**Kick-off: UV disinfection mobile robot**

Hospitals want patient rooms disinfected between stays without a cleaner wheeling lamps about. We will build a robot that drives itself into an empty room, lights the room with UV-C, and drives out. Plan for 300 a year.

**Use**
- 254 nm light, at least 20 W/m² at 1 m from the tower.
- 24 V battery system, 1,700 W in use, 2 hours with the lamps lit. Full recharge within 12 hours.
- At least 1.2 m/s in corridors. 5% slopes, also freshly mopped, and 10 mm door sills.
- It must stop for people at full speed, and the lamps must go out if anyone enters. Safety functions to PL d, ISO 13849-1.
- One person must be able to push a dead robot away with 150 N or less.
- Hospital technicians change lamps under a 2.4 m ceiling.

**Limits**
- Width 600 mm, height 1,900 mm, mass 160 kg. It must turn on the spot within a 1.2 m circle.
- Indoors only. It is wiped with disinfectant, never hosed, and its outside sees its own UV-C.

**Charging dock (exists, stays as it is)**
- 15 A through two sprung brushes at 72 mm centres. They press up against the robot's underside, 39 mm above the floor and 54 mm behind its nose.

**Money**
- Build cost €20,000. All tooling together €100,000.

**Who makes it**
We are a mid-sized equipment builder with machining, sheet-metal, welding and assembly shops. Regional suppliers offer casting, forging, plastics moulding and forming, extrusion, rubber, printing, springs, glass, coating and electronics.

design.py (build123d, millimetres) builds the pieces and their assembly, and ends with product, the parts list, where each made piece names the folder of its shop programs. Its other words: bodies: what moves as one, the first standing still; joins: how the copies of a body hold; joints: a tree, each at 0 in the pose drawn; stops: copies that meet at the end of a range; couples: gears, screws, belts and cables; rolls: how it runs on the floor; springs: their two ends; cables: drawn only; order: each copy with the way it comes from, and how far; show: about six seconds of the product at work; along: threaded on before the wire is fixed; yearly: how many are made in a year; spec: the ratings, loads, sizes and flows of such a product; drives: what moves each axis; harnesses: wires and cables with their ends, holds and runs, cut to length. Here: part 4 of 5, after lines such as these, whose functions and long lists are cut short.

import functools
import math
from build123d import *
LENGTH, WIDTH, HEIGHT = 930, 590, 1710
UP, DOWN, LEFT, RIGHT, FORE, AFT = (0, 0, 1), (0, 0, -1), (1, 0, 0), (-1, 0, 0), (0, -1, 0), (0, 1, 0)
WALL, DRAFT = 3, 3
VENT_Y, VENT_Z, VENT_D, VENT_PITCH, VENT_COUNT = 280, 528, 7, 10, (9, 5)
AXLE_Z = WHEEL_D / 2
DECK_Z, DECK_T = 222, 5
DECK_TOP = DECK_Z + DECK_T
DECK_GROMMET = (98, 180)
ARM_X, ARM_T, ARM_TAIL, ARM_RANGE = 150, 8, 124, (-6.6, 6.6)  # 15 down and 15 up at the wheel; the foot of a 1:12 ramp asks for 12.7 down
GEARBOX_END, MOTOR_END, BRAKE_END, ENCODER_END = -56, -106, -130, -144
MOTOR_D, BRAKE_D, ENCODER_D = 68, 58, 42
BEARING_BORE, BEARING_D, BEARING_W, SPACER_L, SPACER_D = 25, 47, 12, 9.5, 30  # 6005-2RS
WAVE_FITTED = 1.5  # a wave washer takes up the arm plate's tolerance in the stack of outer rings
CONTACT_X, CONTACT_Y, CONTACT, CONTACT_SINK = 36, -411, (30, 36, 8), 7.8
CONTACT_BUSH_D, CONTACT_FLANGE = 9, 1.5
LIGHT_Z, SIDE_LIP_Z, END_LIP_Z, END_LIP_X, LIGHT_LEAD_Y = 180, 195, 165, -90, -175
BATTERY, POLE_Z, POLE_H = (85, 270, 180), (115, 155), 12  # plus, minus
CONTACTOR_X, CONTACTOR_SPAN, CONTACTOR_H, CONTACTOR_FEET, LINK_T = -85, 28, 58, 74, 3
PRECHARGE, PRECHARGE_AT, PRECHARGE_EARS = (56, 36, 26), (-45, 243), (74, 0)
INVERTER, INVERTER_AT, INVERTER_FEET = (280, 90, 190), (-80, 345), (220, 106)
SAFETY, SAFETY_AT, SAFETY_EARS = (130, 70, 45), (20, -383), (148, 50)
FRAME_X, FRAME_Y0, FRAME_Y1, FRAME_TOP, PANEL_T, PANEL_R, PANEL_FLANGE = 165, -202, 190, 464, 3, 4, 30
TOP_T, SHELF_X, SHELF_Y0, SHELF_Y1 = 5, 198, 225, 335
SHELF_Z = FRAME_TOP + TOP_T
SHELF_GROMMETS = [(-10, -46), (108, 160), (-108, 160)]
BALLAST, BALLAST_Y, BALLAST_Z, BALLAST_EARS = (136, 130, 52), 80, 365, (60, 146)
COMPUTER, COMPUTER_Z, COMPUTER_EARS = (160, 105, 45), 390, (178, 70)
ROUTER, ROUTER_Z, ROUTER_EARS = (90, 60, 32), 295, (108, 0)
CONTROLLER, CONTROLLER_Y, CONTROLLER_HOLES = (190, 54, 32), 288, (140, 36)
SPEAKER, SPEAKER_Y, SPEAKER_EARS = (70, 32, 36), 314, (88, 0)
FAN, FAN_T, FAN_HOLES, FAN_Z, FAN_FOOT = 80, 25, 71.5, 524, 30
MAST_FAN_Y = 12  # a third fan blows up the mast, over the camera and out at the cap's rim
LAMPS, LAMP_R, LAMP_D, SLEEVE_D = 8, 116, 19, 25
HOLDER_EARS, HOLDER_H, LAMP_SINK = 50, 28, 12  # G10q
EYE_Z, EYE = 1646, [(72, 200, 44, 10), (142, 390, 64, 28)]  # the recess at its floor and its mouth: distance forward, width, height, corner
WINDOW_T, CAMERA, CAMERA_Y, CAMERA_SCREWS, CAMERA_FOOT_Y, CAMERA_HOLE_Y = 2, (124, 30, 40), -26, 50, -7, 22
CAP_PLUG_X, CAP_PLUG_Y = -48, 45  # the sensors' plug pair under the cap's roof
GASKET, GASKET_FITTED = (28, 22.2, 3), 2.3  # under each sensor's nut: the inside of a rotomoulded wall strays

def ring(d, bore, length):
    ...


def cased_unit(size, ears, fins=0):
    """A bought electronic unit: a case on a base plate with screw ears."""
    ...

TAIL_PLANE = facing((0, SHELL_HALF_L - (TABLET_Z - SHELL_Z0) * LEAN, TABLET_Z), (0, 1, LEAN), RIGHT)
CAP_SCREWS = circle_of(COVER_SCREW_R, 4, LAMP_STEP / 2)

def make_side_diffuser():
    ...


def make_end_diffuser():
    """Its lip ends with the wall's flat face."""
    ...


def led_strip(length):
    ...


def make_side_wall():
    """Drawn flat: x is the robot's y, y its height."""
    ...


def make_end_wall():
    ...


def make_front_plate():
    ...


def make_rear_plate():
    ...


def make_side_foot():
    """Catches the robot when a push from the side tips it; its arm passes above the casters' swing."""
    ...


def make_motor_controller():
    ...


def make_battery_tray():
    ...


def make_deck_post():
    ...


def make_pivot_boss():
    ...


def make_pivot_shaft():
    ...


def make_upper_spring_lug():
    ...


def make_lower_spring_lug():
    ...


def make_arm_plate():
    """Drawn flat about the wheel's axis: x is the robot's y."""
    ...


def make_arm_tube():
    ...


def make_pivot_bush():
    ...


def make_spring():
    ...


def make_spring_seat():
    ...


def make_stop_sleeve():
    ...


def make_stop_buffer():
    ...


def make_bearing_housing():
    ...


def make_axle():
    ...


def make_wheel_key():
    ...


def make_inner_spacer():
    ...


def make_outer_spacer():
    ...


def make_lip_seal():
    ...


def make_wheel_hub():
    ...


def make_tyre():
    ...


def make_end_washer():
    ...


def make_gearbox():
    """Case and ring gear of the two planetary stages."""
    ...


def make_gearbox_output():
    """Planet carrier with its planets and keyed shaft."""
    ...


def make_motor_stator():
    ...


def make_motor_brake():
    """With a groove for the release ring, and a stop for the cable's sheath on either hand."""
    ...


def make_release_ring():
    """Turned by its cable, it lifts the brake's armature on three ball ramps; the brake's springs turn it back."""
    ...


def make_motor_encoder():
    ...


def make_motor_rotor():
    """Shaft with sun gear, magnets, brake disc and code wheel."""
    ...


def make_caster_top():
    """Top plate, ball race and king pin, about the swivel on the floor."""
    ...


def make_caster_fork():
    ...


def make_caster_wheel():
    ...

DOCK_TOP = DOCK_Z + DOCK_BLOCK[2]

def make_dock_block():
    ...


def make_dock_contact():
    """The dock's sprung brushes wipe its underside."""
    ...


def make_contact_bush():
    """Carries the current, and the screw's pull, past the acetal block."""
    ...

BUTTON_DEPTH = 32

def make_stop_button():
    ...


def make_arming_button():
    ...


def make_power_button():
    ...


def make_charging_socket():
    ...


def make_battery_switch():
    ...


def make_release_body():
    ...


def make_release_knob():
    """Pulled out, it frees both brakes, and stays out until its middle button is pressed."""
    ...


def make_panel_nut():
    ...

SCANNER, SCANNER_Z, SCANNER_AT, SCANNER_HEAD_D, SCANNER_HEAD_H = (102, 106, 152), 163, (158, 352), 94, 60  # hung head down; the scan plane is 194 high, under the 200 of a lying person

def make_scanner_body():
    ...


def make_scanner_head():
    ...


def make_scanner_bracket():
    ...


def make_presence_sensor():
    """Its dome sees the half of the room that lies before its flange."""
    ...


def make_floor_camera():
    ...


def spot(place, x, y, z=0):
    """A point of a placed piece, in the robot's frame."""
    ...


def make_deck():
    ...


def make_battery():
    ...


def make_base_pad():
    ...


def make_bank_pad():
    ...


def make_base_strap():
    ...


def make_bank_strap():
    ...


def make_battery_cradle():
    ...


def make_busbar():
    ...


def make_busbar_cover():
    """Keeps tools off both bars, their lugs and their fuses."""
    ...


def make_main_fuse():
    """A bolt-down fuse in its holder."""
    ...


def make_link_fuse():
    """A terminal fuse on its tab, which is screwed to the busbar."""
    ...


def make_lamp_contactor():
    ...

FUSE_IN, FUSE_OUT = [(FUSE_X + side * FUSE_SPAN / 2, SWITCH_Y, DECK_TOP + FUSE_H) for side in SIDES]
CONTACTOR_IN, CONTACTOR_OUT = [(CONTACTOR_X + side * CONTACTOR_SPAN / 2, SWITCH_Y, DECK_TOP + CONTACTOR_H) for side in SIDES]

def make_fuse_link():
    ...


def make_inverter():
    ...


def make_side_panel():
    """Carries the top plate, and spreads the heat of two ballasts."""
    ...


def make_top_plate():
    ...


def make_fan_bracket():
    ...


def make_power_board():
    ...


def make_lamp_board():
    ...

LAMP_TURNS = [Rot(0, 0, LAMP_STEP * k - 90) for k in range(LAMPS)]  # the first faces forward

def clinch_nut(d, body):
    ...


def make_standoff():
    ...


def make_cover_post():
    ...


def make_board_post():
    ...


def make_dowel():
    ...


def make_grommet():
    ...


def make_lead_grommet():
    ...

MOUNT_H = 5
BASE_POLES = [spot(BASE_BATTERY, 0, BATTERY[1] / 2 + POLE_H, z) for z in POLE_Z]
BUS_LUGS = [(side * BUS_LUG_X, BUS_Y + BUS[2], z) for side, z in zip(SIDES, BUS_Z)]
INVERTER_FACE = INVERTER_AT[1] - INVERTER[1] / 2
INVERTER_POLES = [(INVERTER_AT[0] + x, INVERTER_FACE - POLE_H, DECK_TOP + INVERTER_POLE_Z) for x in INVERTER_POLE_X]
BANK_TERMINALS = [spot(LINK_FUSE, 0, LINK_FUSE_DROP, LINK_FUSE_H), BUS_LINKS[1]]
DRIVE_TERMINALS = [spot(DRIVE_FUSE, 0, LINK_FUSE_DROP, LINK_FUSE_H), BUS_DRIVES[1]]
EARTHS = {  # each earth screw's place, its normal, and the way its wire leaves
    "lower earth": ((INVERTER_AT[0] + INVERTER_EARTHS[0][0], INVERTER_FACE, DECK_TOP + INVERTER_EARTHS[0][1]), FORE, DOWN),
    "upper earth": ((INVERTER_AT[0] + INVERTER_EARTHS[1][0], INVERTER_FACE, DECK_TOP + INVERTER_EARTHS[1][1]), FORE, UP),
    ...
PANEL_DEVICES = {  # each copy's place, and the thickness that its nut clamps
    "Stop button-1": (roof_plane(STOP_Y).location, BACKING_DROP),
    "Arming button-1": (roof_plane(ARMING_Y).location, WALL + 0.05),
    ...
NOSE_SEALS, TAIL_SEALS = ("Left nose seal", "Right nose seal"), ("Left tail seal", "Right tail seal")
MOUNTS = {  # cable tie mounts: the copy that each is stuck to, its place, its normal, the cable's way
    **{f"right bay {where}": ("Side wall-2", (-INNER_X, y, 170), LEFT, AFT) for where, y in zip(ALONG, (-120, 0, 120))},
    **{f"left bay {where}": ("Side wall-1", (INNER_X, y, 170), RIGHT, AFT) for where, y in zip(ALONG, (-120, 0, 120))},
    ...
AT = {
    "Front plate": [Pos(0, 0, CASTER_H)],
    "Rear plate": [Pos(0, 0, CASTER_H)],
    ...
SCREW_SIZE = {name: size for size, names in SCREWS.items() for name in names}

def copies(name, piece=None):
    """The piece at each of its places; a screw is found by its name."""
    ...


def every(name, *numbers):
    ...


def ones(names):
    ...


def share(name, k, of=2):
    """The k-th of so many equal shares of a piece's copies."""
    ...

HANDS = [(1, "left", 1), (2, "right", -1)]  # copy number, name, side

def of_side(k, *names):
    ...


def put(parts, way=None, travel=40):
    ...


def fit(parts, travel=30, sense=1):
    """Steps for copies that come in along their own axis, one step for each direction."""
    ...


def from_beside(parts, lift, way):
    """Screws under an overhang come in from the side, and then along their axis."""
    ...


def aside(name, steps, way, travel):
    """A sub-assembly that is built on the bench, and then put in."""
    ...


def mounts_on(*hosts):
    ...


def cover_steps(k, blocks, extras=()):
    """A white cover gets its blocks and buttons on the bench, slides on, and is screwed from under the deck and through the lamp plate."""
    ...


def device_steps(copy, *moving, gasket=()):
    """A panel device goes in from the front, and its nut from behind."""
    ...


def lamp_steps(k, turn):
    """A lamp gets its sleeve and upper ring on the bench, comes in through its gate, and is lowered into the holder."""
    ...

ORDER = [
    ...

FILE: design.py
    *aside("front panel", [put("Front panel-1"), *fit("Front panel nut", 10)], UP, 250), *fit("Panel screw"),
    *fit("Ballast"), *fit("Ballast screw"), *fit("Computer"), *fit("Router"), *fit("Unit screw"), *fit(every("Terminal screw", 5, 6)),
    *aside("inverter", [put("Inverter-1"), *mounts_on("Inverter-1"), *fit(every("Terminal screw", 9, 10) + every("Earth screw", 1, 2))], UP, 40), *fit("Inverter screw"),
    *fit([*every("Terminal screw", 4, 8), "Earth screw-3"]), *fit("Cover post"), put("Busbar cover-1", AFT, 10), *fit("Cover screw"),
    # tower
    {"group": "holder plate", "steps": [put("Lower lamp plate-1"), put("Collar seal-1", UP), put(share("Sleeve ring", 1), DOWN), put(every("Lamp holder"), DOWN), *fit("Holder screw"), *fit(["Earth screw-6"])]},
    *aside("tower", [
        put("Top plate-1"), *fit(["Fan-3"]), *fit(share("Fan screw", 3, 3), 40), *fit(every("Grommet", 1, 2, 3)), *mounts_on("Top plate-1"), put("Mast-1", UP), *fit(share("Mast screw", 1)),
        put(every("Pillar"), UP), *fit(share("Pillar screw", 1)), put("@holder plate", UP, 1050), *fit(share("Pillar screw", 2)), *fit(["Earth screw-5"]),
        *[put(f"Reflector-{k}", spot(turn, 1, 0)) for k, turn in enumerate(LAMP_TURNS, 1)], *fit("Reflector screw", 15),
        put("Upper lamp plate-1", UP), *fit(share("Mast screw", 2)), put("Grommet-4", UP)], UP, 40),
    *fit("Top plate screw"), *fit(["Earth screw-4"]), *fit("Standoff"), put("Lamp board-1", UP), *fit(every("Board screw")[6:]),
    *[step for k, hand, _ in HANDS for step in aside(f"{hand} fan bracket", [put(f"Fan bracket-{k}"), *fit(share("Fan nut", k), 40)], UP, 40)],
    put("Speaker-1", UP), *fit("Shelf screw"), *fit(every("Fan", 1, 2)), *fit(every("Fan screw")[:8], 40),
    *[step for k, turn in enumerate(LAMP_TURNS, 1) for step in lamp_steps(k, turn)], *fit("Retainer washer"), *fit("Lamp retainer"), *fit("Retainer screw"),
    *aside("camera", [put("Camera bracket-1"), *mounts_on("Camera bracket-1"), *fit("Depth camera"), *fit(share("Camera screw", 1))], UP, 30), *fit(share("Camera screw", 2)),
    # covers
    *aside("cap", [put("Cap-1"), put(every("Cap block"), DOWN), *fit("Cap insert"), *fit("Cap window", 60), *mounts_on("Cap-1"),
                   *[step for copy, gasket in zip(every("Cap sensor"), every("Sensor gasket")) for step in device_steps(copy, gasket=[gasket])]], UP, 100),
    *[from_beside([copy], -20, (*at, 0)) for copy, at in zip(every("Cap screw"), CAP_SCREWS)],
    *cover_steps(3, [5], [put(ones(NOSE_SEALS), (0, 0.6, -0.8)), *fit("Button backing", 30, -1), *device_steps("Stop button-1")]),
    *cover_steps(4, [6], [put(ones(TAIL_SEALS), (0, -0.6, -0.8)), *device_steps("Arming button-1"), *fit("Tablet socket"), *fit("Tablet plug")]),
    *[step for k, _, side in HANDS for step in cover_steps(k, [2 * k - 1, 2 * k], [put(of_side(k, "Seam tab", "Fan cuff"), (-side, 0, 0), 180)])],
    put("Tablet-1", tuple(TAIL_PLANE.y_dir), 130),
]

# ---------------------------------------------------------------- wiring
# Rails
#   +BAT    24 V, four packs in parallel, each with a 40 A fuse. Their poles are dead until the key switch closes the WAKE loop; they then precharge what hangs on them.
#           The base pack comes by J1, the bank's busbars by a 30 A fuse at each end of the link and J2.
#           Dock 15 A by J4, the 30 A relay K4, an ideal diode and a 20 A fuse; cable charger 10 A by J5, the 16 A relay K5, an ideal diode and a 15 A fuse.
#           The diodes keep the battery off both inlets. Each charger feeds its own relay's coil, so the relay falls with it, and a robot that is switched off charges too:
#           from empty in 11 hours on the dock, in 16 by cable.
#   lamps   24 V 64 A with each lamp at 170 W, wired for the 68 A of 180 W: busbars, 100 A fuse, lamp contactor, inverter; 230 V 6.8 A at most from its two outlets to the four ballasts; four wires to each lamp
#           Before each start the precharge unit fills the inverter's 20 mF past the open contactor, at 1.3 A or less, in 1.5 s. With 1 V left it closes the contactor,
#           which then makes about 80 A, and only then switches the inverter on. SAFE feeds the unit, so its relay opens with the contactor.
#   DRIVE   24 V 25 A at rated torque, 29 A on a low pack, 50 A at peak: busbars, 50 A fuse, motor controller, and from there both motors
#   +24V    5.5 A behind the power button's relay K3, which the power board keeps open on the dock until the packs are full or the button is switched off and on: computer and router (PC24); safety controller, and from it scanners, brakes and contactor coil (SENSE24);
#           the motor controller's logic and both encoders (LOGIC24); lights (LED24); lamp board and three fans (LAMP24)
#   +5V     2 A on the lamp board: tablet and speaker; both cameras are fed by the computer's USB
# The safety controller
#   reads each wheel twice: from the encoder's second head, which it feeds and reads by complementary pairs of its own, and from the motor controller's copy of the first.
#     A broken pair, 0.1 m/s between the two, or more than 1.3 m/s ahead or 0.3 m/s in reverse stops the drives;
#   picks one of four fields in each scanner: 2.7 m beyond the skirt up to 1.3 m/s, 1.3 m up to 0.8 m/s, 0.5 m up to 0.3 m/s, and the robot's outline
#     for docking at 0.1 m/s and on the side that it drives away from;
#   stops the drives for a field or the stop button: RUN falls and the motors brake at 1 m/s2. It watches that ramp: STO1, STO2 and BRAKE24 fall at standstill,
#     or as soon as a wheel is 0.15 m/s above it. With a failed quick stop on a mopped floor (friction 0.3) the robot runs on for 0.3 s, 0.39 m, and brakes in 0.86 m;
#     0.25 m for the scanner's error and a foot make 1.5 m;
#   feeds the precharge unit with the contactor's coil (SAFE) and the ballasts' enable (PERMIT), and reads MIRROR. ARMED lights nothing: it opens two minutes in which
#     the operator leaves, hangs the tablet on the shut door and starts the cycle there. The tablet's heartbeat comes by radio, computer and lamp board as pulses on DOOR.
#     SAFE and PERMIT rise once these run and all six presence sensors have been clear for 8 s; until then a person only restarts the 8 s;
#   puts the lamps out for the stop button, any presence sensor, or 0.2 s without a pulse (the door has moved the tablet, or the link is lost); ARMED then begins anew;
#   allows nothing without READY, which falls with the charging plug in or the brakes freed by hand; and after the stop button, no drive until ARMED resets it.
# Earth runs from the inverter to each ballast, to the deck and to the top plate, which carries the mast; and on to the lower lamp plate.
# CAN joins motor controller, packs, power board, computer and lamp board; the scanners reach the computer by Ethernet through the router.

PACK_NETS, FAN_NETS = ["WAKE", "WAKE_RETURN", "CANH", "CANL"], ["+24V", "GND", "FAN_ALARM"]
POWER_SOCKETS = {
    "J1": ["GND", "+BAT"], "J2": ["GND", "BANK"], "J3": ["WAKE", "WAKE_RETURN", "UNPLUGGED", "READY"], "J4": ["GND", "DOCK"], "J5": ["GND", "CHARGER"],
    "J6": ["PC24", "GND", "CANH", "CANL"], "J7": ["PC24", "GND"], "J8": ["SENSE24", "GND", "READY"], "J9": PACK_NETS, "J10": PACK_NETS,
    "J11": ["LAMP24", "GND", "CANH", "CANL"], "J12": ["LOGIC24", "GND", "CANH", "CANL"], "J13": ["BUTTON", "ON", "PILOT"],
    **{f"J{k}": ["LED24", "LED_RETURN"] for k in range(14, 18)},
}
LAMP_SOCKETS = {
    "J1": POWER_SOCKETS["J11"], "J2": ["ENABLE_L", "GND", "FAULT_L"], "J3": ["ENABLE_R", "GND", "FAULT_R"], "J4": FAN_NETS, "J5": FAN_NETS,
    "J6": ["SAFE", "COIL_RETURN", "+24V", "MIRROR"], "J7": ["+5V", "SPEAKER"], "J8": ["+24V", "ARMED", "+24V", "ARM_RETURN"], "J9": ["+5V", "GND"],
    "J10": ["SAFE", "PERMIT", "MIRROR", "ARMED", "REAR_CLEAR", "DOOR"], "J11": ["+24V", "GND", "REAR_CLEAR"], "J12": FAN_NETS,
}
SAFETY_BACK, SAFETY_TOP = SAFETY[1] / 2, SAFETY[2]
SCANNER_NETS = {where: ["SENSE24", "GND", *[f"{where.upper()}_{line}" for line in ("OSSD1", "OSSD2", "FIELD_A1", "FIELD_A2", "FIELD_B1", "FIELD_B2")]] for where in ("front", "rear")}
CAP_NETS = ["SENSE24", "GND", *[f"CAP_CLEAR{k}" for k in range(1, 5)]]
SPEED_NETS = {hand: [f"{hand.upper()}_SAFE_{line}" for line in ("5V", "0V", "A", "NOT_A", "B", "NOT_B")] for _, hand, _ in HANDS}
SAFETY_SOCKETS = {  # nets, plug, place, way out
    "supply": (POWER_SOCKETS["J8"], "Micro-Fit 3", (-35, SAFETY_BACK, 32), AFT),
    "drives": (["STO1", "STO2", "RUN", "BRAKE24", "LEFT_A", "LEFT_B", "RIGHT_A", "RIGHT_B", "GND", "STO_SEEN"], "Micro-Fit 2x5", (-54, SAFETY_BACK, 20), AFT),
    **{f"{hand} speed": (nets, "Micro-Fit 2x3", (32, SAFETY_BACK, z), AFT) for (hand, nets), z in zip(SPEED_NETS.items(), (34, 18))},
    "cap": (CAP_NETS, "Micro-Fit 2x3", (-35, 15, SAFETY_TOP), UP),
    "lamps": (LAMP_SOCKETS["J10"], "Micro-Fit 2x3", (52, SAFETY_BACK, 18), AFT),
    "rear": (SCANNER_NETS["rear"], "Micro-Fit 2x4", (52, SAFETY_BACK, 34), AFT),
    "front": (SCANNER_NETS["front"], "Micro-Fit 2x4", (-52, 15, SAFETY_TOP), UP),
    "stop": (["TEST1", "STOP1", "TEST2", "STOP2"], "Micro-Fit 2x2", (-20, 15, SAFETY_TOP), UP),
    "presence": (["SENSE24", "GND", "FRONT_CLEAR"], "JST XH 3", (52, 0, SAFETY_TOP), UP),
}


def end(host, by, at, out, row=LEFT, **more):
    return {"on": host, "by": by, "at": list(at), "out": list(out), "row": list(row), **more}


def end_on(host, by, at, out, row=LEFT, **more):
    """An end given in its unit's own coordinates."""
    name, _, number = host.rpartition("-")
    place = AT[name][int(number) - 1]
    turn = Location((0, 0, 0), place.orientation)
    return end(host, by, spot(place, *at), spot(turn, *out), spot(turn, *row), **more)


def lug(screw_copy, at, out, row):
    """A ring terminal, which goes on as its screw is driven."""
    return end(screw_copy, f"ring M{SCREW_SIZE[screw_copy.rpartition('-')[0]][1]}", at, out, row, after=screw_copy)


CONTROLLER_FACE, CONTROLLER_PORT_Z, MAINS_Z = -CONTROLLER[1] / 2, 19, 30
BUTTON_BACK, CAP_PLUG_AT = (0, 0, -BUTTON_DEPTH), (CAP_PLUG_X, CAP_PLUG_Y, HEIGHT - WALL - MOUNT_H - 7)
CAP_CLIP = f"Tie mount-{list(MOUNTS).index('cap clip') + 1}"
ENDS = {
    **{f"power {ref}": {"board": "Power board-1", "ref": ref, "keyed": "marker sleeve and cut length"} for ref in POWER_SOCKETS},
    **{f"lamp {ref}": {"board": "Lamp board-1", "ref": ref, "keyed": "marker sleeve and cut length"} for ref in LAMP_SOCKETS},
    **{f"safety {name}": end_on("Safety controller-1", plug, at, out, keyed="marker sleeve and cut length") for name, (_, plug, at, out) in SAFETY_SOCKETS.items()},
    **{f"pack {k}": end_on(f"Battery-{k}", "Micro-Fit 2x2", (0, BATTERY[1] / 2, 45), AFT, keyed="any pack will do") for k in range(1, 5)},
    "base plus": lug("Terminal screw-1", BASE_POLES[0], UP, FORE),
    "base minus": lug("Terminal screw-2", BASE_POLES[1], UP, FORE),
    "bus plus": lug("Terminal screw-3", BUS_LUGS[0], DOWN, AFT),
    "bus minus": lug("Terminal screw-4", BUS_LUGS[1], UP, AFT),
    "bank plus": lug("Terminal screw-5", BANK_TERMINALS[0], RIGHT, AFT),
    "bank minus": lug("Terminal screw-6", BANK_TERMINALS[1], RIGHT, AFT),
    "fuse": lug("Terminal screw-7", FUSE_IN, FORE, UP),
    "contactor": lug("Terminal screw-8", CONTACTOR_OUT, AFT, UP),
    "bridge in": lug("Link screw-2", Vector(CONTACTOR_IN) + Vector(UP) * LINK_T, AFT, UP),
    "bridge out": lug("Terminal screw-8", CONTACTOR_OUT, RIGHT, UP),
    "precharge in": end_on("Precharge unit-1", "lead", (0, -PRECHARGE[1] / 2, 18), FORE),
    "precharge out": end_on("Precharge unit-1", "lead", (-PRECHARGE[0] / 2, -12, 20), RIGHT, AFT),
    "precharge control": end_on("Precharge unit-1", "Micro-Fit 2x2", (-14, 0, PRECHARGE[2]), UP),
    "precharge ready": end_on("Precharge unit-1", "JST XH 2", (14, 0, PRECHARGE[2]), UP),
    "inverter remote": end_on("Inverter-1", "pluggable 3.81 2", (55, -INVERTER[1] / 2, 85), FORE),
    "inverter plus": lug("Terminal screw-9", INVERTER_POLES[0], DOWN, FORE),
    "inverter minus": lug("Terminal screw-10", INVERTER_POLES[1], UP, FORE),
    "drive plus": lug("Terminal screw-11", DRIVE_TERMINALS[0], DOWN, AFT),
    "drive minus": lug("Terminal screw-12", DRIVE_TERMINALS[1], (0.8, 0, -0.6), AFT),
    "dock minus": lug("Contact screw-1", (-CONTACT_X, CONTACT_Y, DOCK_TOP + CONTACT_FLANGE), AFT, UP),
    "dock plus": lug("Contact screw-2", (CONTACT_X, CONTACT_Y, DOCK_TOP + CONTACT_FLANGE), AFT, UP),
    **{name: lug(f"Earth screw-{k}", at, out, normal) for k, (name, (at, normal, out)) in enumerate(EARTHS.items(), 1)},
    "controller supply": end_on("Motor controller-1", "XT90", (82, CONTROLLER_FACE, CONTROLLER_PORT_Z), FORE),
    "controller CAN": end_on("Motor controller-1", "JST XH 4", (-82, CONTROLLER_FACE, CONTROLLER_PORT_Z - 9), FORE),
    "controller safety": end_on("Motor controller-1", "Micro-Fit 2x5", (-82, CONTROLLER_FACE, CONTROLLER_PORT_Z + 5), FORE, keyed="marker sleeve and cut length"),
    "battery switch": end_on("Battery switch-1", "spade 2.8", BUTTON_BACK, DOWN, pitch=6),
    "release switch": end_on("Release body-1", "spade 2.8", (0, -7.5, -BUTTON_DEPTH), DOWN, pitch=6),
    "front presence": end_on("Presence sensor-1", "lead", BUTTON_BACK, DOWN),
    "rear presence": end_on("Presence sensor-2", "lead", BUTTON_BACK, DOWN),
    "charger": end_on("Charging socket-1", "solder", BUTTON_BACK, DOWN, pitch=5),
    "power button": end_on("Power button-1", "spade 2.8", BUTTON_BACK, DOWN, pitch=6),
    "stop button": end_on("Stop button-1", "JST XH 4", BUTTON_BACK, DOWN),
    "arming button": end_on("Arming button-1", "JST XH 4", BUTTON_BACK, DOWN),
    "tablet": end_on("Tablet plug-1", "lead", (0, 0, 0), DOWN),
    "speaker": end_on("Speaker-1", "lead", (-15, -SPEAKER[1] / 2, 28), FORE),
    "mast fan": end("Fan-3", "lead", (0, MAST_FAN_Y + FAN / 2, FRAME_TOP - 14), AFT),
    "coil": end_on("Lamp contactor-1", "lead", (-28, 0, 20), RIGHT, AFT),
    "computer supply": end_on("Computer-1", "pluggable 3.81 4", (55, -32, COMPUTER[2]), UP),
    "computer LAN": end_on("Computer-1", "RJ45", (0, -30, COMPUTER[2]), UP),
    "computer USB": end_on("Computer-1", "USB-A", (-COMPUTER[0] / 2, 10, 32), RIGHT, AFT, keyed="either port will do"),
    "computer floor USB": end_on("Computer-1", "USB-A", (27, -30, COMPUTER[2]), UP, keyed="either port will do"),
    "floor camera": end_on("Floor camera-1", "USB-C", (0, 0, 0), UP),
    "camera": end_on("Depth camera-1", "lead", (50, 0, 0), DOWN),
    "cap socket": end(CAP_CLIP, "Micro-Fit 2x3", CAP_PLUG_AT, RIGHT, AFT, mates="Cap sensors.cap plug"),
    "cap plug": end(CAP_CLIP, "Micro-Fit 2x3", CAP_PLUG_AT, LEFT, AFT, mates="Mast.cap socket"),
    **{f"cap sensor {k}": end_on(copy, "JST XH 3", BUTTON_BACK, DOWN, keyed="any sensor will do") for k, copy in enumerate(every("Cap sensor"), 1)},
    "router supply": end_on("Router-1", "pluggable 3.81 2", (10, -17, ROUTER[2]), UP),
    **{f"router LAN {k}": end_on("Router-1", "RJ45", (x, 10, ROUTER[2]), UP, keyed="any port will do") for k, x in enumerate((-30, 0, 30), 1)},
    **{f"{where} light": end_on(strip, "lead", (x, 0, 0), DOWN, pitch=2.5) for where, strip, x in (
        ("left", "Side LED strip-1", LIGHT_LEAD_Y), ("right", "Side LED strip-2", LIGHT_LEAD_Y), ("rear", "End LED strip-1", 0), ("front", "End LED strip-2", 0))},
    **{f"holder {k}": end_on(f"Lamp holder-{k}", "lead", (0, 0, -HOLDER_H), DOWN, AFT) for k in range(1, LAMPS + 1)},
    **{f"outlet {k + 1}": end_on(f"Ballast-{(1, 2, 4, 3)[k // 2]}", "Mini-Fit 2x2", (40 if k % 2 else -40, BALLAST[1] / 2, 22), AFT, keyed="lamp number on a sleeve")
       for k in range(LAMPS)},
}
for k, where in enumerate(("front", "rear"), 1):
    ENDS[f"{where} scanner"] = end_on(f"Scanner body-{k}", "M12 8", (20, 25, SCANNER_Z + SCANNER[2]), UP, keyed="A-coded")
    ENDS[f"{where} scanner LAN"] = end_on(f"Scanner body-{k}", "M12 4", (-20, 25, SCANNER_Z + SCANNER[2]), UP, keyed="D-coded")
for k, hand, side in HANDS:
    for what, unit, z, d, plug, x in (("phases", "stator", MOTOR_END + 14, MOTOR_D, "MR60", 57), ("brake", "brake", BRAKE_END + 14, BRAKE_D, "Micro-Fit 2", 38),
                                      ("encoder", "encoder", ENCODER_END + 8, ENCODER_D, "Micro-Fit 2x4", 22)):
        ENDS[f"{hand} {what}"] = end(f"Motor {unit}-{k}", "lead", (side * (ARM_X + z), d / 2, AXLE_Z), AFT)
        ENDS[f"{hand} {what} port"] = end_on("Motor controller-1", plug, (side * x, CONTROLLER_FACE, CONTROLLER_PORT_Z), FORE, keyed="L and R sleeves")
    ENDS[f"{hand} speed"] = end(f"Motor encoder-{k}", "Micro-Fit 2x3", (side * (ARM_X + ENCODER_END + 8), -ENCODER_D / 2, AXLE_Z), FORE, keyed="L and R sleeves")
    ENDS[f"{hand} mains"] = end("Inverter-1", "C13", (INVERTER_AT[0] + side * 118, INVERTER_FACE, DECK_TOP + MAINS_Z), FORE, keyed="either outlet will do")  # a C14 plug in a C13 outlet
    ENDS[f"{hand} fan"] = end(f"Fan-{k}", "lead", (side * (SHELF_X + 6), VENT_Y - FAN / 2, FAN_Z - 20), FORE)
    for what, number, way in (("in", 2 * k, 1), ("loop", 2 * k, -1), ("end", 2 * k - 1, 1)):
        ENDS[f"{hand} mains {what}"] = end_on(f"Ballast-{number}", "pluggable 5.08 3", (side * way * 48, -BALLAST[1] / 2, 32), FORE, keyed="both sockets are in parallel")
        ENDS[f"{hand} control {what}"] = end_on(f"Ballast-{number}", "JST XH 3", (side * way * 20, BALLAST[1] / 2, 42), AFT, keyed="both sockets are in parallel")

BUNDLE_R = 4.5
HOLDS = {name: {"tie": f"Tie mount-{k}", "at": list(Vector(at) + Vector(normal) * (MOUNT_H + BUNDLE_R)), "along": list(way)}
         for k, (name, (_, at, normal, way)) in enumerate(MOUNTS.items(), 1)}
HOLDS["base fork"] = {"at": [22, -192, 211], "along": list(AFT)}
HOLDS["drive fork"] = {"at": [DECK_GROMMET[0] + 4, DECK_GROMMET[1] - 14, DECK_TOP + 22], "along": [-0.14, 0.7, -0.7]}
HOLDS["shelf fork"] = {"at": [*SHELF_GROMMETS[1], SHELF_Z + 8], "along": list(UP)}

SIGNAL_COLOURS = ("red", "blue", "white", "yellow", "green", "grey", "violet", "pink", "orange", "brown")
NET_COLOURS = {"GND": "black", "0V": "black", "DRIVE": "red", "CHARGER": "red", "L": "brown", "N": "blue", "PE": "green-yellow", "CANH": "yellow", "CANL": "green"}
QUIET = ("CAN", "CAP", "DOOR", "PE", "FRONT", "REAR", "LEFT", "RIGHT", "STO", "RUN", "READY", "MIRROR", "FAN")  # nets that carry no load


def pins(nets, amps):
    return [(str(k), net, NET_COLOURS.get(net, SIGNAL_COLOURS[k - 1]), 0.02 if net.startswith(QUIET) else amps) for k, net in enumerate(nets, 1)]


def wires(a, b, nets, size, amps):
    """Loose wires, pin to like pin."""
    return [[net, f"{a}.{pin}", f"{b}.{pin}", f"{size} {colour}", load] for pin, net, colour, load in pins(nets, amps)]


def cable(a, b, nets, kind, amps):
    return [{"kind": f"{len(nets)}x{kind}", "from": a, "to": b, "cores": [[net, pin, pin, colour, load] for pin, net, colour, load in pins(nets, amps)]}]


def patch(a, b, kind="Cat6", amps=0.05):
    return [{"kind": kind, "d": 4, "from": a, "to": b, "amps": amps}]


def to_rings(ref, where, size, amps):
    """From an XT60 plug on the power board to a pair of ring terminals."""
    return [["GND", f"power {ref}.1", f"{where} minus.1", f"{size} silicone black", amps], [POWER_SOCKETS[ref][1], f"power {ref}.2", f"{where} plus.1", f"{size} silicone red", amps]]


def harness(name, after, conductors, *runs, cover=None):
    """Runs are ends and holds with the free length between them, and the points by which the fitter leads the cable; the first run has the cover."""
    named = dict.fromkeys(stop for run in runs for stop in (run["via"] if isinstance(run, dict) else run) if isinstance(stop, str))
    return {"name": name, "after": after, "ends": {key: ENDS[key] for key in named if key in ENDS}, "holds": {key: HOLDS[key] for key in named if key in HOLDS},
            "runs": [{"via": runs[0], "cover": cover} if cover else runs[0], *runs[1:]],
            "wires": [c for c in conductors if isinstance(c, list)], "cables": [c for c in conductors if isinstance(c, dict)]}


def twisted(*via):
    return {"via": list(via), "cover": "twisted"}


def lead(name, after, run, kind, *what, cover=None):
    """A harness of one run."""
    return harness(name, after, kind(run[0], run[-1], *what), run, cover=cover)


BASE, DECK, FRAME, SHELF = "Controller screw-1", "Safety unit screw-1", "Inverter screw-1", "Fan screw-5"  # the steps after which the storeys are wired
for key, step in {"power J1": BASE, "power J4": BASE, "safety drives": DECK, "safety left speed": DECK, "safety right speed": DECK, "lamp J1": SHELF, "lamp J10": SHELF}.items():
    ENDS[key]["after"] = step
HOLDS["speed head"]["after"] = "Deck bolt-1"
for k in range(14, 18):
    ENDS[f"power J{k}"]["fitted_in_place"] = True  # the strips' crimped leads pass their grommets before the housing goes on
LED_NETS, MAINS, ENCODER_NETS = POWER_SOCKETS["J14"], ["L", "N", "PE"], ["5V", "0V", "A", "B", "HALL_U", "HALL_V", "HALL_W"]
PACK_CHAIN = ["power J10", "pack 2", "pack 3", "pack 4"]
CAP_CHAIN = ["cap plug", *[f"cap sensor {k}" for k in range(1, 5)]]
HARNESSES = [
    harness("Base battery", "Terminal screw-1", to_rings("J1", "base", "AWG12", 25),
            ["power J1", 73, (10, -232, 213), "base fork"], ["base fork", 73, "base plus"], ["base fork", 90, "base minus"]),
    lead("Base pack data", BASE, ["power J9", 115, (-42, -200, 196), "pack 1"], wires, PACK_NETS, "AWG24", 0.01, cover="twisted"),
    harness("Dock", "Contact screw-1", to_rings("J4", "dock", "AWG14", 15),
            ["power J4", 145, (-22, -208, 213), (-23, -190, 185), (-24, -205, 143), "nose inner", 100, "nose outer"],
            ["nose outer", 128, (-28, -366, 100), "dock minus"], ["nose outer", 142, (28, -366, 100), "dock plus"]),
    harness("Right bay", BASE, [*cable("power J12", "controller CAN", POWER_SOCKETS["J12"], "0.25 screened cable", 0.2), *wires("power J17", "rear light", LED_NETS, "AWG24", 0.07),
                                *cable("safety drives", "controller safety", SAFETY_SOCKETS["drives"][0], "0.14 screened cable", 0.6)],
            ["right bay front", 123, "right bay middle", 123, "right bay rear"],
            ["power J12", 175, (-92, -215, 208), "right bay front"], ["right bay rear", 155, "controller CAN"],
            ["safety drives", 275, (-42, -305, 226), (-70, -272, 200), (-108, -215, 186), "right bay front"], ["right bay rear", 150, "controller safety"],
            ["power J17", 180, (-66, -238, 196), (-95, -232, 198), (-122, -150, 172), "right bay front"],
            ["right bay rear", 290, (-105, 215, 198), (-20, 305, 202), (0, 323, 190), "rear light"], cover="ties"),
    harness("Left bay", BASE, [*wires("power J13", "power button", ["BUTTON", "ON"], "AWG22", 0.02), *wires("power J3", "battery switch", PACK_NETS[:2], "AWG22", 0.01),
                               ["UNPLUGGED", "power J3.3", "release switch.1", "AWG22 grey", 0.01], ["READY", "power J3.4", "release switch.2", "AWG22 violet", 0.01],
                               *wires("power J5", "charger", POWER_SOCKETS["J5"], "AWG16 silicone", 10), ["PILOT", "power J13.3", "charger.3", "AWG22 white", 0.02]],
            ["left bay front", 125, "left bay middle", 125, "left bay rear", 240, (118, 175, 148), (75, 208, 122), (15, 225, 132), "tail inner", 90, "tail outer"],
            ["power J3", 160, (98, -215, 204), "left bay front"], ["power J13", 130, (92, -205, 194), "left bay front"], ["power J5", 145, (78, -202, 206), "left bay front"],
            ["tail outer", 105, (45, 382, 124), "power button"], ["tail outer", 150, (35, 368, 132), (100, 388, 120), "charger"],
            ["tail outer", 75, "battery switch"], ["tail outer", 75, "release switch"], cover="ties"),
    harness("Wheel speed", BASE, [c for hand, nets in SPEED_NETS.items() for c in cable(f"{hand} speed", f"safety {hand} speed", nets, "0.08 screened twisted-pair robot cable", 0.05)],
            ["speed foot", 180, "speed head"], ["left speed", 115, "speed foot"], ["right speed", 113, "speed foot"], ["speed head", 130, "safety left speed"], ["speed head", 125, "safety right speed"]),
    lead("Left light", BASE, ["power J14", 130, (100, -250, 192), (112, -215, 184), (120, -178, 176), "left light"], wires, LED_NETS, "AWG24", 0.2),
    lead("Right light", BASE, ["power J15", 125, (-60, -208, 190), (-90, -180, 178), "right light"], wires, LED_NETS, "AWG24", 0.2),
    lead("Front light", BASE, ["power J16", 50, (15, -321, 194), (6, -327, 187), "front light"], wires, LED_NETS, "AWG24", 0.07),
    lead("Safety supply", DECK, ["power J8", 100, "safety supply"], wires, POWER_SOCKETS["J8"], "AWG22", 1.7),
    lead("Front presence", DECK, ["safety presence", 125, (112, -384, 300), "front presence"], wires, SAFETY_SOCKETS["presence"][0], "AWG24", 0.01),
    lead("Fuse feed", "Terminal screw-3", ["bus plus", 120, "fuse"], wires, ["BANK"], "25 mm2 silicone", 68),
    harness("Drive supply", "Terminal screw-11", [["GND", "controller supply.1", "drive minus.1", "AWG8 silicone black", 29], ["DRIVE", "controller supply.2", "drive plus.1", "AWG8 silicone red", 29]],
            ["controller supply", 115, (*DECK_GROMMET, DECK_Z), "drive fork"], ["drive fork", 83, "drive plus"], ["drive fork", 175, (132, 112, 315), "drive minus"]),
    lead("Inverter feed", "Terminal screw-9", ["contactor", 135, "inverter plus"], wires, ["LAMPS"], "25 mm2 silicone", 68),
    lead("Inverter return", "Terminal screw-10", ["bus minus", 250, (-43, 135, 442), (-43, 240, 440), "inverter minus"], wires, ["GND"], "25 mm2 silicone", 68),
    lead("Deck earth", "Earth screw-1", ["lower earth", 80, "deck earth"], wires, ["PE"], "2.5 mm2", 0),
    lead("Frame earth", "Earth screw-2", ["upper earth", 145, (-165, 240, 445), (-180, 210, 460), "frame earth"], wires, ["PE"], "2.5 mm2", 0),
    lead("Tower earth", "Earth screw-6", ["shelf earth", 190, (22, -152, 488), (44, -122, 560), (45, -112, 592), "tower earth"], wires, ["PE"], "2.5 mm2 PTFE", 0),

    harness("Bank link", "Terminal screw-5", to_rings("J2", "bank", "AWG12", 25) + [wire for a, b in zip(PACK_CHAIN, PACK_CHAIN[1:]) for wire in wires(a, b, PACK_NETS, "AWG24", 0.01)],
            ["bank front", 100, "bank middle", 100, "bank rear"], ["power J2", 275, (-52, -258, 245), (-115, -255, 305), (-148, -215, 350), "bank front"],
            ["bank rear", 135, (-152, 95, 325), "bank plus"], ["bank rear", 110, (-150, 80, 384), "bank minus"],
            twisted("power J10", 310, (-42, -272, 245), (-115, -268, 310), (-150, -222, 356), "bank front"),
            twisted("bank rear", 200, (-152, 85, 300), (-115, 108, 280), "pack 2", 115, (-42, 108, 277), "pack 3", 105, (42, 96, 272), "pack 4")),
    lead("Computer supply", FRAME, ["power J6", 230, (42, -322, 290), (54, -300, 350), "computer supply"], cable, POWER_SOCKETS["J6"], "0.34 screened cable", 1.7),
    lead("Router supply", FRAME, ["power J7", 135, (10, -285, 262), "router supply"], wires, POWER_SOCKETS["J7"], "AWG22", 0.2),
    lead("Front scanner", FRAME, ["safety front", 215, (-42, -365, 365), (-90, -355, 395), "front scanner"], cable, SCANNER_NETS["front"], "0.25 cable", 0.33),
    lead("Floor camera", FRAME, ["computer floor USB", 245, (42, -370, 352), (60, -425, 300), "floor camera"], patch, "USB cable", 0.4),
    lead("Computer LAN", FRAME, ["router LAN 2", 95, (0, -296, 332), "computer LAN"], patch),
    lead("Front LAN", FRAME, ["router LAN 1", 212, (-48, -290, 325), (-95, -295, 381), (-132, -310, 391), "front scanner LAN"], patch),
    lead("Rear LAN", FRAME, ["router LAN 3", 315, (62, -290, 306), (135, -250, 335), "data front", 145, "data middle", 145, "data rear", 178, (155, 280, 400), "rear scanner LAN"], patch),
    harness("Tail link", FRAME, [*cable("power J11", "lamp J1", POWER_SOCKETS["J11"], "0.34 screened cable", 1.1), *cable("safety lamps", "lamp J10", LAMP_SOCKETS["J10"], "0.25 cable", 0.17),
                                 *cable("safety rear", "rear scanner", SCANNER_NETS["rear"], "0.25 cable", 0.33)],
            ["power J11", 205, (90, -272, 242), (140, -225, 268), "link front", 135, "link middle", 135, "link rear", 105, "link riser", 160, "shelf fork"],
            ["shelf fork", 165, (100, 168, 520), (66, 192, 540), "lamp J1"], ["shelf fork", 135, (95, 165, 512), (60, 182, 526), "lamp J10"],
            ["safety lamps", 200, (110, -280, 256), "link front"], ["safety rear", 200, (115, -280, 272), "link front"],
            ["link rear", 342, (146, 195, 315), (128, 275, 388), (126, 318, 396), "rear scanner"]),
    harness("Contactor coil", SHELF, [*wires("lamp J6", "precharge control", LAMP_SOCKETS["J6"][:2], "AWG22", 0.2), *wires("lamp J6", "coil", LAMP_SOCKETS["J6"], "AWG22", 0.02)[2:],
                                      ["COIL", "precharge control.3", "coil.1", "AWG22 violet", 0.17], ["COIL_RETURN", "precharge control.4", "coil.2", "AWG22 grey", 0.17]],
            ["lamp J6", 250, (-75, 182, 512), (-108, 160, 482), (-108, 160, 450), "coil fork"], ["coil fork", 150, (-150, 178, 275), "coil"],
            ["coil fork", 180, (-100, 215, 322), "precharge control"], cover="braid"),
    lead("Precharge in", "Link screw-2", ["precharge in", 70, "bridge in"], wires, ["BANK"], "AWG16 silicone", 1.3),
    lead("Precharge out", "Terminal screw-8", ["precharge out", 115, (-125, 215, 265), "bridge out"], wires, ["LAMPS"], "AWG16 silicone", 1.3),
    lead("Inverter remote", FRAME, ["precharge ready", 85, "inverter remote"], wires, ["REMOTE", "REMOTE_RETURN"], "AWG22", 0.01),
    lead("Mast fan", SHELF, ["lamp J12", 180, (-75, 172, 503), (-104, 154, 480), (-98, 146, 448), "mast fan tie", 120, (-10, 100, 450), "mast fan"], wires, FAN_NETS, "AWG24", 0.17),
    lead("Rear presence", SHELF, ["lamp J11", 105, (-65, 278, 505), "presence head", 165, (-130, 385, 450), "presence foot", 135, "rear presence"], wires, LAMP_SOCKETS["J11"], "AWG24", 0.01),
    lead("Speaker", SHELF, ["lamp J7", 55, (-19, 272, 506), "speaker"], wires, LAMP_SOCKETS["J7"], "AWG24", 0.4),
    harness("Mast", "Camera screw-3", [*patch("computer USB", "camera", "USB cable", 0.4), *cable("safety cap", "cap socket", CAP_NETS, "0.14 screened cable", 0.04)],
            ["camera foot", 1360, (-68, -72, 440), (-32, -52, 432), (*SHELF_GROMMETS[0], FRAME_TOP), (*SHELF_GROMMETS[0], 520), (0, CAMERA_HOLE_Y, 1540), (0, 17, 1585), "camera head"],
            ["computer USB", 180, (-134, -212, 422), (-105, -160, 448), "camera foot"], ["camera head", 155, (12, 5, 1675), (38, 22, 1668), (50, 5, EYE_Z), "camera"],
            ["safety cap", 300, (-20, -350, 335), (-50, -300, 400), "cap riser", 120, "camera foot"],
            ["camera head", 215, (-35, -18, 1680), (-88, -12, 1686), (-108, 20, 1690), "cap socket"]),
    harness("Cap sensors", f"Panel nut-{len(PANEL_DEVICES)}",
            [*[wire for a, b in zip(CAP_CHAIN, CAP_CHAIN[1:]) for wire in wires(a, b, CAP_NETS[:2], "AWG26 PTFE", 0.04)],
             *[[net, f"cap plug.{pin}", f"{sensor}.3", f"AWG26 PTFE {colour}", amps] for (pin, net, colour, amps), sensor in zip(pins(CAP_NETS, 0)[2:], CAP_CHAIN[1:])]],
            ["cap plug", 45, "cap tie"], *[["cap tie", length, sensor] for sensor, length in zip(CAP_CHAIN[1:], (150, 160, 105, 125))]),
    lead("Stop button", "Collar screw-5", ["safety stop", 185, (5, -335, 335), "stop button"], wires, SAFETY_SOCKETS["stop"][0], "AWG22", 0.02, cover="braid"),
    lead("Arming button", "Collar screw-7", ["lamp J8", 165, (20, 262, 545), (8, 305, 530), "arming button"], wires, LAMP_SOCKETS["J8"], "AWG24", 0.02),
    lead("Tablet", "Collar screw-7", ["lamp J9", 255, (52, 295, 530), (55, 375, 505), (8, 400, 468), "tablet"], wires, LAMP_SOCKETS["J9"], "AWG22", 1.3),
]
for k, hand, side in HANDS:
    title, control = hand.title(), LAMP_SOCKETS[f"J{k + 1}"]
    HARNESSES += [
        harness(f"{title} motor", BASE, [*wires(f"{hand} phases", f"{hand} phases port", ["U", "V", "W"], "AWG16 silicone", 11),
                                         *wires(f"{hand} brake", f"{hand} brake port", ["BRAKE24", "BRAKE"], "AWG22 silicone", 0.3),
                                         *cable(f"{hand} encoder", f"{hand} encoder port", ENCODER_NETS, "0.14 screened robot cable", 0.05)],
                [f"{hand} phases", 140, f"{hand} motor", 140, f"{hand} phases port"], [f"{hand} brake", 135, f"{hand} motor", 145, f"{hand} brake port"],
                [f"{hand} encoder", 150, f"{hand} motor", 145, f"{hand} encoder port"]),
        lead(f"{title} mains loop", FRAME, [f"{hand} mains loop", 110, (side * 200, 0, 255), f"{hand} mains end"], cable, MAINS, "1 cable", 1.7),
        lead(f"{title} control", SHELF, [f"lamp J{k + 1}", 105, (side * 75, 208, 506), f"{hand} control tie", 170, (side * 190, 170, 478), (side * 208, 118, 466), f"{hand} control in"], wires, control, "AWG24", 0.01),
        lead(f"{title} control loop", FRAME, [f"{hand} control loop", 150, (side * 212, 0, 458), f"{hand} control end"], wires, control, "AWG24", 0.01),
        lead(f"{title} fan", SHELF, [f"lamp J{k + 3}", 105, (side * 75, 240, 506), f"{hand} fan tie", 105, (side * 195, 218, 500), f"{hand} fan"], wires, FAN_NETS, "AWG24", 0.17),
    ]
HARNESSES += [
    lead("Left mains", FRAME, ["left mains", 275, (75, 220, 256), (170, 214, 254), (200, 165, 254), "left mains in"], cable, MAINS, "1 cable", 3.4),
    lead("Right mains", FRAME, ["right mains", 155, (-200, 165, 255), "right mains in"], cable, MAINS, "1 cable", 3.4),
]
LAMP_LEADS = [(100, 175), (85, 135), (65, 130), (80, 140)]  # from the ballast to the tie, and on to the holder
for k, (first, second) in enumerate(2 * LAMP_LEADS, 1):
    HARNESSES.append(lead(f"Lamp {k}", SHELF, [f"outlet {k}", first, f"lamp tie {k}", second, f"holder {k}"],
                          wires, [f"LAMP{k}_{pin}" for pin in ("A1", "A2", "B1", "B2")], "0.75 mm2 PTFE", 2.1, cover="twisted"))

if __name__ == "__main__":
    assembly = Compound(children=[
        *copies("Front plate", make_front_plate()),  # Front plate
        *copies("Rear plate", make_rear_plate()),  # Rear plate
        *copies("Side wall", make_side_wall()),  # Side wall
        *copies("End wall", make_end_wall()),  # End wall
        *copies("Battery tray", make_battery_tray()),  # Battery tray
        *copies("Deck post", make_deck_post()),  # Deck post
        *copies("Dowel", make_dowel()),  # Dowel
        *copies("Pivot boss", make_pivot_boss()),  # Pivot boss
        *copies("Upper spring lug", make_upper_spring_lug()),  # Upper spring lug
        *copies("Side foot", make_side_foot()),  # Side foot
        *copies("Pivot shaft", make_pivot_shaft()),  # Pivot shaft
        *copies("Shaft set screw"),  # Shaft set screw
        *copies("Caster top", make_caster_top()),  # Caster top
        *copies("Caster fork", make_caster_fork()),  # Caster fork
        *copies("Caster wheel", make_caster_wheel()),  # Caster wheel
        *copies("Caster bolt"),  # Caster bolt
        *copies("Arm plate", make_arm_plate()),  # Arm plate
        *copies("Arm tube", make_arm_tube()),  # Arm tube
        *copies("Lower spring lug", make_lower_spring_lug()),  # Lower spring lug
        *copies("Pivot bush", make_pivot_bush()),  # Pivot bush
        *copies("Spring seat", make_spring_seat()),  # Spring seat
        *copies("Spring", make_spring()),  # Spring
        *copies("Stop sleeve", make_stop_sleeve()),  # Stop sleeve
        *copies("Stop buffer", make_stop_buffer()),  # Stop buffer
        *copies("Stop screw"),  # Stop screw
        *copies("Gearbox", make_gearbox()),  # Gearbox
        *copies("Gearbox output", make_gearbox_output()),  # Gearbox output
        *copies("Motor stator", make_motor_stator()),  # Motor stator
        *copies("Motor rotor", make_motor_rotor()),  # Motor rotor
        *copies("Motor brake", make_motor_brake()),  # Motor brake
        *copies("Release ring", make_release_ring()),  # Release ring
        *copies("Motor encoder", make_motor_encoder()),  # Motor encoder
        *copies("Bearing housing", make_bearing_housing()),  # Bearing housing
        *copies("Axle", make_axle()),  # Axle
        *copies("Wheel key", make_wheel_key()),  # Wheel key
        *copies("Gearbox screw"),  # Gearbox screw
        *copies("Bearing inner ring", ring(32, BEARING_BORE, BEARING_W)),  # Bearing inner ring
        *copies("Bearing outer ring", ring(BEARING_D, 32.6, BEARING_W)),  # Bearing outer ring
        *copies("Outer spacer", make_outer_spacer()),  # Outer spacer
        *copies("Wave washer", ring(BEARING_D - 0.5, 40, WAVE_FITTED)),  # Wave washer
        *copies("Inner spacer", make_inner_spacer()),  # Inner spacer
        *copies("Lip seal", make_lip_seal()),  # Lip seal
        *copies("Wheel hub", make_wheel_hub()),  # Wheel hub
        *copies("Tyre", make_tyre()),  # Tyre
        *copies("End washer", make_end_washer()),  # End washer
        *copies("End screw"),  # End screw
        *copies("Dock block", make_dock_block()),  # Dock block
        *copies("Dock contact", make_dock_contact()),  # Dock contact
        *copies("Contact bush", make_contact_bush()),  # Contact bush
        *copies("Contact screw"),  # Contact screw
        *copies("Dock screw"),  # Dock screw
        *copies("Bracket screw"),  # Bracket screw
        *copies("Stop button", make_stop_button()),  # Stop button
        *copies("Arming button", make_arming_button()),  # Arming button
        *copies("Power button", make_power_button()),  # Power button
        *copies("Charging socket", make_charging_socket()),  # Charging socket
        *copies("Battery switch", make_battery_switch()),  # Battery switch
        *copies("Release body", make_release_body()),  # Release body
        *copies("Release knob", make_release_knob()),  # Release knob
        *copies("Panel nut", make_panel_nut()),  # Panel nut
        *copies("Side LED strip", led_strip(500)),  # Side LED strip
        *copies("End LED strip", led_strip(160)),  # End LED strip
        *copies("Lead grommet", make_lead_grommet()),  # Lead grommet
        *copies("Side diffuser", make_side_diffuser()),  # Side diffuser
        *copies("End diffuser", make_end_diffuser()),  # End diffuser
        *copies("Diffuser screw"),  # Diffuser screw
        *copies("Board post", make_board_post()),  # Board post
        *copies("Post screw"),  # Post screw
        *copies("Standoff", make_standoff()),  # Standoff
        *copies("Board screw"),  # Board screw
        *copies("Power board", make_power_board()),  # Power board
        *copies("Lamp board", make_lamp_board()),  # Lamp board
        *copies("Motor controller", make_motor_controller()),  # Motor controller
        *copies("Controller screw"),  # Controller screw
        *copies("Base pad", make_base_pad()),  # Base pad
        *copies("Battery", make_battery()),  # Battery
        *copies("Base strap", make_base_strap()),  # Base strap
        *copies("Base strap screw"),  # Base strap screw
        *copies("Tray nut", clinch_nut(5, 8.7)),  # Tray nut
        *copies("Deck", make_deck()),  # Deck
        *copies("Deck bolt"),  # Deck bolt
        *copies("Scanner foot screw"),  # Scanner foot screw
        *copies("Bank strap screw"),  # Bank strap screw
        *copies("Switchgear screw"),  # Switchgear screw
        *copies("Inverter screw"),  # Inverter screw
        *copies("Panel screw"),  # Panel screw
        *copies("Scanner body", make_scanner_body()),  # Scanner body
        *copies("Scanner head", make_scanner_head()),  # Scanner head
        *copies("Scanner bracket", make_scanner_bracket()),  # Scanner bracket
        *copies("Scanner screw"),  # Scanner screw
        *copies("Safety controller", cased_unit(SAFETY, SAFETY_EARS)),  # Safety controller
        *copies("Safety unit screw"),  # Safety unit screw
        *copies("Presence sensor", make_presence_sensor()),  # Presence sensor
        *copies("Cap sensor", make_presence_sensor()),  # Cap sensor
        *copies("Sensor gasket", ring(*GASKET)),  # Sensor gasket
        *copies("Floor camera", make_floor_camera()),  # Floor camera
        *copies("Floor camera screw"),  # Floor camera screw
        *copies("Battery cradle", make_battery_cradle()),  # Battery cradle
        *copies("Bank pad", make_bank_pad()),  # Bank pad
        *copies("Bank strap", make_bank_strap()),  # Bank strap
        *copies("Busbar", make_busbar()),  # Busbar
        *copies("Busbar screw"),  # Busbar screw
        *copies("Cover post", make_cover_post()),  # Cover post
        *copies("Busbar cover", make_busbar_cover()),  # Busbar cover
        *copies("Cover screw"),  # Cover screw
        *copies("Main fuse", make_main_fuse()),  # Main fuse
        *copies("Lamp contactor", make_lamp_contactor()),  # Lamp contactor
        *copies("Precharge unit", cased_unit(PRECHARGE, PRECHARGE_EARS)),  # Precharge unit
        *copies("Precharge screw"),  # Precharge screw
        *copies("Fuse link", make_fuse_link()),  # Fuse link
        *copies("Link screw"),  # Link screw
        *copies("Link fuse", make_link_fuse()),  # Link fuse
        *copies("Drive fuse", make_link_fuse()),  # Drive fuse
        *copies("Earth screw"),  # Earth screw
        *copies("Inverter", make_inverter()),  # Inverter
        *copies("Terminal screw"),  # Terminal screw
        *copies("Side panel", make_side_panel()),  # Side panel
        *copies("Side panel nut", clinch_nut(5, 8.7)),  # Side panel nut
        *copies("Front panel nut", clinch_nut(5, 8.7)),  # Front panel nut
        *copies("Ballast", cased_unit(BALLAST, BALLAST_EARS, 11)),  # Ballast
        *copies("Ballast screw"),  # Ballast screw
        *copies("Computer", cased_unit(COMPUTER, COMPUTER_EARS, 13)),  # Computer
        *copies("Router", cased_unit(ROUTER, ROUTER_EARS)),  # Router
        *copies("Unit screw"),  # Unit screw
        *copies("Top plate", make_top_plate()),  # Top plate
        *copies("Top plate screw"),  # Top plate screw
        *copies("Grommet", make_grommet()),  # Grommet
        *copies("Fan bracket", make_fan_bracket()),  # Fan bracket
